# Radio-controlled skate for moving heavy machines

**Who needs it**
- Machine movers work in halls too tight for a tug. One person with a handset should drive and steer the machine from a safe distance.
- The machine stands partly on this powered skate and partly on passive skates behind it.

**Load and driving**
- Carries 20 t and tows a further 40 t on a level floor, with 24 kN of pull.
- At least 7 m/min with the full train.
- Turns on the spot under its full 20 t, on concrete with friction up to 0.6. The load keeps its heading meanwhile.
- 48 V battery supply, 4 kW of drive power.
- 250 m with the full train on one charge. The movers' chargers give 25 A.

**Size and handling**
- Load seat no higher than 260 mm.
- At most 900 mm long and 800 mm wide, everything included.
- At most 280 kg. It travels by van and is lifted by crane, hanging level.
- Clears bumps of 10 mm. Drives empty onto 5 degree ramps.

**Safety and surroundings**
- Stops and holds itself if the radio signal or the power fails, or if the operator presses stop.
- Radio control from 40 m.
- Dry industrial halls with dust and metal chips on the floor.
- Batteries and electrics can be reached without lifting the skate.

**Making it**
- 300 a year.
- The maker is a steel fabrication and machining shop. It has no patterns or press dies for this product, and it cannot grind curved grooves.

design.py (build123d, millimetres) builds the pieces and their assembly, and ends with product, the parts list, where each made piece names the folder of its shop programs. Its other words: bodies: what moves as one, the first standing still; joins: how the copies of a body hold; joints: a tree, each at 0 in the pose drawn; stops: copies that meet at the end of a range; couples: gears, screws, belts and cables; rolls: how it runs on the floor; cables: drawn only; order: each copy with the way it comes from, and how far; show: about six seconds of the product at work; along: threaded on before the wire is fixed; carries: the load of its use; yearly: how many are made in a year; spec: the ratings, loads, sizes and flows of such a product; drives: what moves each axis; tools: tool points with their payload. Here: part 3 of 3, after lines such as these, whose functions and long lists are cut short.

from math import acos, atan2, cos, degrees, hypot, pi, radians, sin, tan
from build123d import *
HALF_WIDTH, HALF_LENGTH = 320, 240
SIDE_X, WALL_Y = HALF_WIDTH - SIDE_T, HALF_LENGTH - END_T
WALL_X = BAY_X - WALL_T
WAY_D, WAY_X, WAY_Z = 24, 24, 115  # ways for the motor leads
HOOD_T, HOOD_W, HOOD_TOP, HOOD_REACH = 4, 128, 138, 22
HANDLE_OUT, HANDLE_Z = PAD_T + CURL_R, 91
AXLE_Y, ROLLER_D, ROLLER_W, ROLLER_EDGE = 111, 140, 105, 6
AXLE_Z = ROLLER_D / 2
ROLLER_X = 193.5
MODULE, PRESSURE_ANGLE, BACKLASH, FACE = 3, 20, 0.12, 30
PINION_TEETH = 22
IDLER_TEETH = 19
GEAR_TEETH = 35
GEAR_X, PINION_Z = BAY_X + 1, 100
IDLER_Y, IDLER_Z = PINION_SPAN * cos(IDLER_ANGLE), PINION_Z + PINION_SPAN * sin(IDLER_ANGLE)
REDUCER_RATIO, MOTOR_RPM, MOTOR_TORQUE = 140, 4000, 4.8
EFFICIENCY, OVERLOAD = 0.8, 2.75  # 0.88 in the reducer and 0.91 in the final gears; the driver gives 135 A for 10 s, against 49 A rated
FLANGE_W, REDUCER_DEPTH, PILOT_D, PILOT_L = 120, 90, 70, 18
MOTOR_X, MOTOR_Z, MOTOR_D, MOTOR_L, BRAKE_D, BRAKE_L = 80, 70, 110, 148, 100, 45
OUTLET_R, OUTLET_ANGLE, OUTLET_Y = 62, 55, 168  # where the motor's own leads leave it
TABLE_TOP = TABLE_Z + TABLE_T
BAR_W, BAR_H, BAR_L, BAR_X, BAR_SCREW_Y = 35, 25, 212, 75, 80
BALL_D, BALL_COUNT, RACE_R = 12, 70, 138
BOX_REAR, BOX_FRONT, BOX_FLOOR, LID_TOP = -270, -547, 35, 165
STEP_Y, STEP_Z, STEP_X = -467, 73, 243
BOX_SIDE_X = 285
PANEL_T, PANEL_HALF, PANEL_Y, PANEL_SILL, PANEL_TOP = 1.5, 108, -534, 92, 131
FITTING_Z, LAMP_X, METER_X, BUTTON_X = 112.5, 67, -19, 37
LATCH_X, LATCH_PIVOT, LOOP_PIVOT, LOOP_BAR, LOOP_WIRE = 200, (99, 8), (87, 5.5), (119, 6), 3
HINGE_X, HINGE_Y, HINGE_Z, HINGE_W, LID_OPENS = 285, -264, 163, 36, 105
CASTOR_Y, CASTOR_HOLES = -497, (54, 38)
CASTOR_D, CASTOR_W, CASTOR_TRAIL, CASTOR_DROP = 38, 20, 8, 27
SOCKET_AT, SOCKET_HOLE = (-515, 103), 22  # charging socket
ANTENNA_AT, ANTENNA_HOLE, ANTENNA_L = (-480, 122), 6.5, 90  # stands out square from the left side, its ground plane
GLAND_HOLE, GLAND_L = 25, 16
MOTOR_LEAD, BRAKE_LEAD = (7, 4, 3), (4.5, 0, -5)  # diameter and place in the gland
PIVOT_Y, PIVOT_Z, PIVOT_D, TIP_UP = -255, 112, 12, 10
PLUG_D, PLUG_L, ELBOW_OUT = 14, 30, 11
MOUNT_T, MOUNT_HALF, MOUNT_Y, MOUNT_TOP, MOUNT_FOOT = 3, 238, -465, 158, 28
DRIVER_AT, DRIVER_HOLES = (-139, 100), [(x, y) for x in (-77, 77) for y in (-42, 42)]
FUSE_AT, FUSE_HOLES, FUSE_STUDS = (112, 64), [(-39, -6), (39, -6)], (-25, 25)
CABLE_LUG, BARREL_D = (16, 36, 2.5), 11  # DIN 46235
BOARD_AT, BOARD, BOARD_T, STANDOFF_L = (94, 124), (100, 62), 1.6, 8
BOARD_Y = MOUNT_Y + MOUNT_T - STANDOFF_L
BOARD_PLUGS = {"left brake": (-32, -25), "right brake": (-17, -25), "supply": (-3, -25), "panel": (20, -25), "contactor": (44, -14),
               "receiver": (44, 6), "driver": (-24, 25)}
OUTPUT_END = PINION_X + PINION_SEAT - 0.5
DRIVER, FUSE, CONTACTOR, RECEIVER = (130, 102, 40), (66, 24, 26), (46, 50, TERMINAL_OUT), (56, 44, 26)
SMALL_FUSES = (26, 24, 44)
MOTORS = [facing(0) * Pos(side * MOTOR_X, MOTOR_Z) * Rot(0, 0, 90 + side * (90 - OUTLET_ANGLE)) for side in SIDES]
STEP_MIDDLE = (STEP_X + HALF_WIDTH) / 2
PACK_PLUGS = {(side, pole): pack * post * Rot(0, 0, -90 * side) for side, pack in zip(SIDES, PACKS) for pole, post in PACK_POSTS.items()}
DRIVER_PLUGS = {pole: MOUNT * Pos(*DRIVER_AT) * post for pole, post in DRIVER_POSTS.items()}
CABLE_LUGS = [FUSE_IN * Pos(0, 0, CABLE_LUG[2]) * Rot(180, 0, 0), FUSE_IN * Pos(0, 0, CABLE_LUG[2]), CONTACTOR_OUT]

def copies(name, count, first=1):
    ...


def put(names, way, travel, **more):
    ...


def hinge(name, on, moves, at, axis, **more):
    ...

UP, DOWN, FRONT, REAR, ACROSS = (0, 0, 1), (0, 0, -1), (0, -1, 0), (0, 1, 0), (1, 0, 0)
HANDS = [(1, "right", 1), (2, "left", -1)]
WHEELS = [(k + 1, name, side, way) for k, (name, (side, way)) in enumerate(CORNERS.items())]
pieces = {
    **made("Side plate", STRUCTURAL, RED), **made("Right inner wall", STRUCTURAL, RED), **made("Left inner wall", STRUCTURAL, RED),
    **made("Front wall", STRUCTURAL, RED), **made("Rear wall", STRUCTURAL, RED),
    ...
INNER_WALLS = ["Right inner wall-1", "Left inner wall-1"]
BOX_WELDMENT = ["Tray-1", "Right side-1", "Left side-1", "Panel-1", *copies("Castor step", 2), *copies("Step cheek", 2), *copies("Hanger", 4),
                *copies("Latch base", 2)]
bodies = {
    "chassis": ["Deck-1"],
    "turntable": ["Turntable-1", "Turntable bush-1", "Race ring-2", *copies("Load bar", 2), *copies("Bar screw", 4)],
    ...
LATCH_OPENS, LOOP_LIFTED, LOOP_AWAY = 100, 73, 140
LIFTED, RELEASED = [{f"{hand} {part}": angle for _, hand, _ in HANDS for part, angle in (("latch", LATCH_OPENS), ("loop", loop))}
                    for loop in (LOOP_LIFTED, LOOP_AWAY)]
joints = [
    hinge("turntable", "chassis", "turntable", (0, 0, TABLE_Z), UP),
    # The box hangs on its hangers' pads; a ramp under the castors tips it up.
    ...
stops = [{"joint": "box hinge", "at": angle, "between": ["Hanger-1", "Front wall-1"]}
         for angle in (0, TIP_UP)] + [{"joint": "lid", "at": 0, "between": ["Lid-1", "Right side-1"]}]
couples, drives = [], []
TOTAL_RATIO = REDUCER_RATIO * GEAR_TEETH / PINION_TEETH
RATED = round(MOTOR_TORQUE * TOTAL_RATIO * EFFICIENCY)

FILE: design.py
# The frame is welded top down on a flat table, round two ground mandrels through its finished axle seats; sleeves on them set the bays' width.
# A gauge bar holds the end walls apart for the spine's noses, and the deck's lugs are set off from these noses.
# MAG fillet welds on frame and deck, the boss's top seam dressed flush; TIG on the box.
# Keepers and hinge leaves are set to the shut lid, then spot-welded.
joins = [[wall, plate, "weld"] for wall in ("Front wall-1", "Rear wall-1") for plate in copies("Side plate", 2) + INNER_WALLS]
joins += [[name, "Spine-1", "weld"] for name in ["King boss-1", *copies("Deck rib", 4)]]
joins += [[name, "Deck-1", "weld"] for name in ["Spine-1", "King boss-1", *copies("Deck rib", 4), *copies("Deck lug", 4)]]
joins += [[name, "Tray-1", "weld"] for name in BOX_WELDMENT[1:]]
joins += [["Right side-1", "Castor step-1", "weld"], ["Left side-1", "Castor step-2", "weld"]]
joins += [["King pin-1", "King boss-1", "press"], ["Turntable bush-1", "Turntable-1", "press"], ["Battery meter-1", "Panel-1", "snap"]]
# The races are bedded in retaining compound, which sets while the balls and the king pin centre them.
joins += [["Race ring-1", "Deck-1", "glue"], ["Race ring-2", "Turntable-1", "glue"]]
joins += [[name, "Motor driver-1", "snap"] for name in copies("Lead plug", 7)]
joins += [[name, f"Battery-{k}", "snap"] for k in (1, 2) for name in copies("Battery plug", 2, 2 * k - 1)]
joins += [[name, "Lid-1", "glue"] for name in copies("Battery pad", 2)]
joins += [[name, "Tray-1", "press"] for name in copies("Hinge stud", 4) + copies("Floor stud", 7)]  # of the hard grade that clinches in 304
joins += [[name, "Mounting plate-1", "press"] for name in copies("Unit stud", 10) + copies("Standoff", 4)]

for k, hand, side in HANDS:
    bodies[f"{hand} pinion"] = [f"Pinion-{k}", f"Reducer output-{k}", f"End washer-{k}", f"End screw-{k}"]
    for body, name in (("rotor", "Motor rotor"), ("handle", "Handle"), ("castor", "Castor fork"), ("castor wheel", "Castor wheel"),
                       ("latch", "Latch lever"), ("loop", "Latch loop")):
        bodies[f"{hand} {body}"] = [f"{name}-{k}"]
    joints += [
        hinge(f"{hand} pinion", "chassis", f"{hand} pinion", (side * GEAR_X, 0, PINION_Z), ACROSS),
        hinge(f"{hand} rotor", "chassis", f"{hand} rotor", (side * MOTOR_X, 0, MOTOR_Z), FRONT),
        hinge(f"{hand} handle", "chassis", f"{hand} handle", (side * (HALF_WIDTH + HANDLE_OUT), 0, HANDLE_Z), (0, -side, 0), range=[0, 90],
              slack=True, holds_by="hand"),
        hinge(f"{hand} castor", "box", f"{hand} castor", (side * STEP_MIDDLE, CASTOR_Y, STEP_Z - 5), UP),
        hinge(f"{hand} castor wheel", f"{hand} castor", f"{hand} castor wheel", (side * STEP_MIDDLE, CASTOR_Y - CASTOR_TRAIL, STEP_Z - CASTOR_DROP),
              ACROSS),
        hinge(f"{hand} latch", "box", f"{hand} latch", (side * LATCH_X, BOX_FRONT - LATCH_PIVOT[1], LATCH_PIVOT[0]), (-1, 0, 0),
              range=[0, LATCH_OPENS], after={f"{hand} loop": LOOP_AWAY}, holds_by=[f"Latch loop-{k}", f"Latch keeper-{k}"]),
        hinge(f"{hand} loop", f"{hand} latch", f"{hand} loop", (side * LATCH_X, BOX_FRONT - LOOP_PIVOT[1], LOOP_PIVOT[0]), ACROSS, slack=True),
    ]
    drives.append({"joint": f"{hand} front roller", "by": [f"Motor case-{k}", f"Motor rotor-{k}"], "rated": RATED, "peak": round(OVERLOAD * RATED),
                   "speed": round(6 * MOTOR_RPM / TOTAL_RATIO), "brake": True})
    joins += [[f"Box lug-{k}", "Front wall-1", "weld"], [f"Handle plate-{k}", f"Side plate-{k}", "weld"],
              [f"Handle pad-{k}", f"Handle plate-{k}", "weld"], [f"Step cheek-{k}", f"Castor step-{k}", "weld"],
              [f"Hinge moving leaf-{k}", "Lid-1", "weld"], [f"Latch keeper-{k}", "Lid-1", "weld"], [f"Wall grommet-{k}", "Front wall-1", "snap"]]

for k, name, side, way in WHEELS:
    hand = name.split()[0]
    bodies[f"{name} roller"] = [*[f"{piece}-{k}" for piece in ("Roller core", "Tread", "Roller gear", "Bore circlip", "Outer spacer")],
                                *copies("Gear pin", 4, 4 * k - 3), *copies("Gear screw", 4, 4 * k - 3),
                                *copies("Bearing outer ring", 2, 2 * k - 1)]
    bodies[f"{name} idler"] = [f"Idler-{k}", f"Idler bush-{k}"]
    joints += [hinge(f"{name} roller", "chassis", f"{name} roller", (side * (ROLLER_X + ROLLER_W / 2), way * AXLE_Y, AXLE_Z), ACROSS),
               hinge(f"{name} idler", "chassis", f"{name} idler", (side * (GEAR_X + FACE / 2), way * IDLER_Y, IDLER_Z), ACROSS)]
    train = [(f"{hand} pinion", f"Pinion-{1 + (side < 0)}", PINION_TEETH), (f"{name} idler", f"Idler-{k}", IDLER_TEETH),
             (f"{name} roller", f"Roller gear-{k}", GEAR_TEETH)][::way]
    couples += [{"follows": joint, "drive": lead_joint, "ratio": -lead_teeth / teeth, "between": [wheel, lead_wheel]}
                for (lead_joint, lead_wheel, lead_teeth), (joint, wheel, teeth) in zip(train, train[1:])]
    joins += [[f"Tread-{k}", f"Roller core-{k}", "overmould"], [f"Idler bush-{k}", f"Idler-{k}", "press"],
              [f"Idler pin-{k}", INNER_WALLS[side < 0], "press"], [f"Bore circlip-{k}", f"Roller core-{k}", "snap"]]
    joins += [[pin, f"{piece}-{k}", "press"] for pin in copies("Gear pin", 4, 4 * k - 3) for piece in ("Roller gear", "Roller core")]
    joins += [[ring_name, f"Roller core-{k}", "press"] for ring_name in copies("Bearing outer ring", 2, 2 * k - 1)]
couples += [{"follows": f"{hand} rotor", "drive": f"{hand} pinion", "ratio": side * REDUCER_RATIO,
             "between": [f"Motor rotor-{k}", f"Reducer output-{k}"], "unit": True} for k, hand, side in HANDS]

# ---- Order of assembly: the welded frame, which is coated before anything goes in
order = [put("Front wall-1", UP, 10), put(copies("Box lug", 2), FRONT, 40), put(INNER_WALLS, UP, 160), put("Rear wall-1", REAR, 40),
         put("Side plate-1", ACROSS, 40), put("Side plate-2", (-1, 0, 0), 40)]
for k, hand, side in HANDS:
    order += [{"group": f"{hand} handle", "steps": [put(f"Handle plate-{k}", UP, 10), put(f"Handle-{k}", (-side, 0, 0), 30),
                                                    put(f"Handle pad-{k}", (-side, 0, 0), 20)]}, put(f"@{hand} handle", (side, 0, 0), 40)]

# idler pins, gear motors and idlers; the motors' plugs pass the front wall's bare holes, and the slit grommets then go round the leads
for k, hand, side in HANDS:
    out, inward = (side, 0, 0), (-side, 0, 0)
    order += [put(copies("Idler pin", 2, 2 * k - 1), inward, 60),
              {"put": [f"{name}-{k}" for name in ("Reducer case", "Reducer output", "Motor case", "Motor rotor", "Brake case")],
               "path": [[-side * (OUTPUT_END - WALL_X + 0.5), 0, 0], [0, 0, 160]]},
              {"put": copies("Flange bolt", 5, 5 * k - 4), "path": [[side * 80, 0, 0], [0, 0, 170]]}]
    for n in (2 * k - 1, 2 * k):
        order += [{"group": f"idler {n}", "steps": [put(f"Idler-{n}", UP, 10), put(f"Idler bush-{n}", out, 35)]}, put(f"@idler {n}", out, 35)]
    order += [put(f"Idler keeper-{k}", out, 10), put(copies("Keeper screw", 2, 2 * k - 1), out, 20)]
order.append(put(copies("Wall grommet", 2), FRONT, 40))

# rollers, axles and pinions, with the frame on trestles
for k, name, side, way in WHEELS:
    out, inward = (side, 0, 0), (-side, 0, 0)
    bearings = [[f"Bearing outer ring-{n}", f"Bearing inner ring-{n}"] for n in (2 * k - 1, 2 * k)]
    order += [{"group": f"{name} roller", "steps": [
        put(f"Roller core-{k}", UP, 10), {"put": [f"Tread-{k}"], "in_place": "poured"}, put(f"Roller gear-{k}", inward, 10),
        put(copies("Gear screw", 4, 4 * k - 3), inward, 45), put(copies("Gear pin", 4, 4 * k - 3), inward, 50), put(bearings[0], out, 100),
        put([f"Inner spacer-{k}", f"Outer spacer-{k}"], out, 80), put(bearings[1], out, 50),
        put(f"Bore circlip-{k}", out, 15), put(f"End spacer-{k}", out, 15), put(f"Hub spacer-{k}", inward, 60)]},
        {"put": [f"@{name} roller"], "path": [[0, way * 12, 3], [0, 0, 170]]},
        put(f"Axle-{k}", out, 210), put(f"Axle set screw-{k}", DOWN, 40), put(f"Axle washer-{k}", out, 35), put(f"Axle nut-{k}", out, 35)]
for k, hand, side in HANDS:
    order += [put(f"{name}-{k}", (side, 0, 0), 40) for name in ("Pinion", "End washer", "End screw")]

# deck and turntable; the deck is welded, machined and coated before the king pin goes in
order += [
    {"group": "deck", "steps": [put("Deck-1", UP, 10), put("King boss-1", DOWN, 50), put("Spine-1", DOWN, 40), put(copies("Deck rib", 4), DOWN, 110),
                                put(copies("Deck lug", 4), DOWN, 30), put("King pin-1", UP, 50)]},
    put("@deck", UP, 150), put("Deck screw-1", ACROSS, 45), put("Deck screw-2", (-1, 0, 0), 45), put(copies("Deck screw", 2, 3), REAR, 45),
    put("Race ring-1", UP, 30), put(copies("Ball", BALL_COUNT), UP, 20),
    {"group": "turntable", "steps": [put("Turntable-1", UP, 10), put("Turntable bush-1", DOWN, 30), put("Race ring-2", DOWN, 20)]},
    put("@turntable", UP, 40),
    put("Cap-1", UP, 20), put("Cap screw-1", UP, 30), put(copies("Load bar", 2), UP, 20), put(copies("Bar screw", 4), UP, 45),
    put(copies("Bay cover", 2), UP, 60), put(copies("Cover screw", 6), UP, 30),
]

# the box is built aside and pinned on; motors and brakes are plugged in from above, and the lid goes on last
order += [
    {"group": "electrics", "steps": [
        put("Mounting plate-1", UP, 10), put(copies("Unit stud", 10) + copies("Standoff", 4), REAR, 20),
        put(["Motor driver-1", "Main fuse-1", "Contactor-1", "Receiver-1"], FRONT, 40),
        put(copies("Unit nut", 10), FRONT, 40), put("Relay board-1", FRONT, 20), put(copies("Board screw", 4), FRONT, 20),
        put(["Fuse link-1", "Cable lug-1", "Cable lug-3"], FRONT, 25), put("Cable lug-2", FRONT, 20), put(copies("Terminal nut", 4), FRONT, 20),
        put(copies("Lead plug", 3), ACROSS, 15)]},
    {"group": "lid", "steps": [put("Lid-1", UP, 10), put(copies("Latch keeper", 2), FRONT, 20),
                               *[put([f"Hinge moving leaf-{k}", f"Hinge fixed leaf-{k}"], DOWN, 20) for k in (1, 2)],
                               put(copies("Battery pad", 2), DOWN, 20)]},
    {"group": "box", "steps": [
        put("Tray-1", UP, 10), put(copies("Floor stud", 7), DOWN, 20), put(copies("Hinge stud", 4), FRONT, 20),
        *[put([f"Latch base-{k}", f"Latch lever-{k}", f"Latch loop-{k}"], FRONT, 20) for k in (1, 2)],
        put(copies("Hanger", 4), REAR, 20), put("Panel-1", UP, 50), put(copies("Step cheek", 2), UP, 100), put("Castor step-1", ACROSS, 90),
        put("Castor step-2", (-1, 0, 0), 90),
        put(["Right side-1", "Left side-1"], UP, 140),
        *[put([f"Castor plate-{k}", f"Castor fork-{k}", f"Castor wheel-{k}"], DOWN, 45) for k in (1, 2)], put(copies("Castor screw", 8), DOWN, 45),
        put(copies("Castor washer", 8), UP, 15), put(copies("Castor nut", 8), UP, 15),
        *[put([f"Lamp-{k}", f"Lamp lens-{k}"], FRONT, 35) for k in (1, 2)], put(["Power button-1", "Battery meter-1"], FRONT, 45),
        put(copies("Panel nut", 3), REAR, 35),
        put("Charging socket-1", (-1, 0, 0), 60), put("Socket nut-1", ACROSS, 25), put("Antenna-1", (-1, 0, 0), 50),
        put("Antenna nut-1", ACROSS, 15),
        put(copies("Battery", 2), UP, 140), put("@electrics", UP, 140), put(copies("Floor nut", 7), UP, 12),
        put(copies("Battery plug", 2), (-1, 0, 0), 15), put(copies("Battery plug", 2, 3), ACROSS, 15)]},
    put("@box", FRONT, 60), put("Hanger pin-1", ACROSS, 40), put("Hanger pin-2", (-1, 0, 0), 40), put(copies("Hanger clip", 2), DOWN, 110),
    # the plugs pass the tray's bare holes and the nuts; the split glands then close round the leads, in the gap behind the box
    *[{"put": [f"Gland nut-{k}"], "path": [[-side * 3, 0, 0], [0, -15, 0], [0, 0, 70]]} for k, _, side in HANDS],
    {"put": copies("Cable gland", 2), "path": [[0, 9, 0], [0, 0, 80]]},
    {"put": copies("Lead plug", 4, 4), "path": [[15, 0, 0], [0, 0, 80]]},
    put("@lid", UP, 70, aside={f"Latch loop-{k}": [0, -12, 4] for k in (1, 2)}), put(copies("Hinge nut", 4), REAR, 15),
]
joins += [[f"Hanger clip-{k}", f"Hanger pin-{k}", "snap"] for k in (1, 2)]

# ---- Electrics
# 48 V power, 2 x 40 Ah in parallel: each battery (16 mm2) - 150 A fuse - copper link - contactor - driver (25 mm2) - each motor (10 mm2).
# A motor takes 49 A rated and 135 A for 10 s; the driver keeps the battery current under 150 A.
# Motors and brakes come with their leads. The plugs pass both walls before grommets and glands go in, and are plugged in under the lid.
# 48 V control, 1.5 A: 5 A fuse in the main holder (1 mm2) - relay board - power button - meter, driver logic, converter and stop relay.
# 48 V behind the stop relay, 1 A: contactor coil and both brakes; the driver's release contact switches the brakes' return on the board.
# 12 V from the board's converter, 0.3 A: receiver, stop relay and both lamps.
# The receiver's two stop contacts open with the handset's stop button or a lost signal, and either one stops the skate:
# the first drops the stop relay, and with it contactor and brakes; the second disables the driver and opens the brakes' return.
# Both motors' thermal switches lie in the second, and are reached through the brakes' leads.
# The receiver closes them again only at the handset's start button, and only if the stop relay's guided contact shows that it had dropped.
# The two speed channels run from the receiver over the board to the driver.
# 54.6 V charging, 25 A: socket (4 mm2) - 30 A fuse - the main fuse's battery stud - each battery's own protection.
LEFT = (-1, 0, 0)
DRIVER_FACE, FUSE_FACE, RECEIVER_FACE = MOUNT_Y - DRIVER[2], MOUNT_Y - SMALL_FUSES[2], MOUNT_Y - RECEIVER[2]
LEAD_BEND = 24


def boxed(x, y, z, way):
    return ["box", [x, y, z], list(way)]


def framed(x, y, z):
    return ["chassis", [x, y, z], list(REAR)]


def plug(name, way=REAR, pole=0):
    x, z = BOARD_PLUGS[name]
    return boxed(BOARD_AT[0] + x + pole, BOARD_Y - BOARD_T, BOARD_AT[1] + z, way)


def plug_end(pole):
    return (DRIVER_PLUGS[pole] * Pos(0, 0, PLUG_L)).position


def lug_end(k):
    return (CABLE_LUGS[k] * Pos(-CABLE_LUG[1], 0, BARREL_D / 2)).position


def crossing(x, z):
    """Through gland and grommet, on the line of the box hinge."""
    return [boxed(x, BOX_REAR - 25, z, REAR), boxed(x, BOX_REAR + GLAND_L, z, REAR), framed(x, -HALF_LENGTH - 2, z), framed(x, 2 - WALL_Y, z)]


def lead(d, colour, *through):
    return {"d": d, "finish": f"{colour} rubber", "through": list(through)}


cables = [
    lead(10, "red", boxed(*lug_end(2), LEFT), boxed(40, *tuple(lug_end(2))[1:], LEFT), boxed(*plug_end("plus"), LEFT)),
    lead(2.5, "red", boxed(FUSE_AT[0] + 6, FUSE_FACE, FUSE_AT[1] + 6, FRONT), boxed(108, -519, 80, (-1, 0, 1)), boxed(95, -513, 97, (-1, 2, 1)),
         boxed(89, -495, 99, REAR), plug("supply", pole=-2)),
    lead(2.5, "black", boxed(-84, DRIVER_FACE, 78, FRONT), boxed(-68, -521, 80, ACROSS), boxed(70, -521, 88, ACROSS),
         boxed(93, -500, 102, REAR), plug("supply", pole=2)),
    lead(3, "grey", plug("contactor", FRONT), boxed(138, -494, 110, FRONT), boxed(170, -520, 104, ACROSS),
         boxed(212, MOUNT_Y - CONTACTOR[2], 95, REAR)),
    lead(4, "grey", plug("receiver", FRONT), boxed(138, RECEIVER_FACE, 130, FRONT), boxed(156, -509, 128, ACROSS),
         boxed(174, RECEIVER_FACE, 124, REAR)),
    lead(4, "grey", plug("driver", FRONT), boxed(70, -480, 149, FRONT), boxed(52, -497, 147, LEFT), boxed(-20, -494, 142, LEFT),
         boxed(DRIVER_AT[0] + DRIVER[0] / 2, -494, 142, LEFT)),
    lead(2.5, "black", boxed(206, RECEIVER_FACE, 142, FRONT), boxed(186, -511, 142, LEFT), boxed(-200, -511, 142, LEFT),
         boxed(-260, *ANTENNA_AT, LEFT), boxed(10 - BOX_SIDE_X, *ANTENNA_AT, LEFT)),
    lead(3, "grey", boxed(BUTTON_X, PANEL_Y + 28, FITTING_Z, REAR), boxed(49, -496, FITTING_Z, ACROSS), boxed(94, -502, 109, ACROSS),
         plug("panel", pole=-7.5)),
    *[lead(1.8, colour, boxed(METER_X + pole, PANEL_Y + 16, FITTING_Z, REAR), boxed(-2, -508 - pole, 103, (3, 0, -1)),
           boxed(25, -508 - pole, 100, ACROSS), boxed(96, -506 - pole, 105, ACROSS),
           boxed(111.5 + pole, -488, 99, REAR), plug("panel", pole=pole - 2.5)) for colour, pole in (("red", -1.25), ("black", 1.25))],
    lead(3, "grey", boxed(-LAMP_X, PANEL_Y + 16, FITTING_Z, REAR), boxed(-54, -508, 106, (2, 0, -1)), boxed(-10, -514, 98, ACROSS),
         boxed(96, -513, 101, ACROSS), boxed(116.5, -489, 99, REAR), plug("panel", pole=2.5)),
    lead(3, "grey", boxed(LAMP_X, PANEL_Y + 16, FITTING_Z, REAR), boxed(80, -507, FITTING_Z, ACROSS), boxed(106, -505, 109, (3, 0, -1)),
         boxed(121.5, -484, 99, REAR), plug("panel", pole=7.5)),
    lead(4, "red", boxed(20 - BOX_SIDE_X, SOCKET_AT[0] - 3, SOCKET_AT[1], ACROSS), boxed(-150, -526, 74, ACROSS), boxed(88, -524, 70, ACROSS),
         boxed(FUSE_AT[0] - 6, FUSE_FACE, FUSE_AT[1], REAR)),
    lead(4, "black", boxed(20 - BOX_SIDE_X, SOCKET_AT[0] + 3, SOCKET_AT[1], ACROSS), boxed(-150, -519, 80, ACROSS), boxed(-112, -520, 78, ACROSS),
         boxed(-96, DRIVER_FACE, 78, REAR)),
]
for k, hand, side in HANDS:
    for pole, colour, way, end in (("minus", "black", -1, plug_end(f"{hand} minus")), ("plus", "red", 1, lug_end(k - 1))):
        start = (PACK_PLUGS[side, pole] * Pos(PLUG_L, 0, ELBOW_OUT)).position
        x = way * min(way * start.X, way * end.X - LEAD_BEND)
        cables.append(lead(8, colour, boxed(*start, FRONT), boxed(x, end.Y + LEAD_BEND, start.Z, FRONT),
                           *[boxed(x + way * LEAD_BEND, end.Y, end.Z, (way, 0, 0))] * (abs(end.X - x) > LEAD_BEND + 1), boxed(*end, (way, 0, 0))))
    for pole, colour, way in (("a", "red", -side), ("b", "black", side)):
        start, x = plug_end(f"{hand} {pole}"), side * (WAY_X + MOTOR_LEAD[1] * way)
        bend = LEAD_BEND + 9 * (pole == "b")
        outlet = (MOTORS[k - 1] * Pos(OUTLET_R, -6.5 * side * way, OUTLET_Y)).position
        cables.append(lead(MOTOR_LEAD[0], colour, boxed(*start, ACROSS), boxed(start.X + bend, start.Y + bend, start.Z, REAR),
                           *crossing(x, WAY_Z + MOTOR_LEAD[2]), framed(*outlet)))
    outlet = (MOTORS[k - 1] * Pos(OUTLET_R, 0, -FLANGE_W / 2 - 14)).position
    start, back, z = plug(f"{hand} brake", FRONT), 16 + 10 * side, 99 - 3 * side
    cables.append(lead(BRAKE_LEAD[0], "grey", start, boxed(start[1][0] - 20, -492 - 3 * side, z, LEFT), boxed(back + 15, -492 - 3 * side, z, LEFT),
                       boxed(back, -475 - 3 * side, z, REAR), *crossing(side * WAY_X, WAY_Z + BRAKE_LEAD[2]),
                       framed(side * WAY_X, -100, WAY_Z), framed(side * WAY_X, 20, outlet.Z), framed(*outlet)))

PAYLOAD_KG = 20000
PAYLOAD_N = round(9.8 * PAYLOAD_KG)
product = {
    "name": "Radio-controlled machinery skate",
    "yearly": 300,
    "pieces": pieces, "bodies": bodies, "joins": joins, "joints": joints, "stops": stops, "couples": couples, "drives": drives,
    "cables": cables, "order": order,
    "rolls": {"along": list(FRONT), "wheels": [[f"{name} roller", f"Tread-{k}"] for k, name, _, way in WHEELS if way < 0]},
    "tools": [{"on": "Turntable-1", "at": [0, 0, TABLE_TOP], "payload_kg": PAYLOAD_KG}],
    "carries": [{"on": ["Turntable-1"], "newtons": PAYLOAD_N}],
    "show": [
        {"move": {"roll": 400}, "seconds": 2},
        {"move": {"turntable": 180, "box hinge": TIP_UP}, "seconds": 1.2},
        {"move": {"roll": 0, "turntable": 90, "box hinge": 0}, "seconds": 2},
        {"move": LIFTED, "seconds": 0.3},
        {"move": RELEASED, "seconds": 0.2},
        {"move": {"lid": LID_OPENS}, "seconds": 1},
    ],
    "spec": {"size": [HALF_WIDTH + HOOD_REACH + BOX_SIDE_X + ANTENNA_L, 800, TABLE_TOP + BAR_H], "grams": 257000, "volts": 48, "watts": 4000,
             "loads": [{"on": "Turntable-1", "newtons": PAYLOAD_N},
                       {"on": "Turntable-1", "newtons": round(2000 * RATED / AXLE_Z), "way": list(REAR)}]},
}
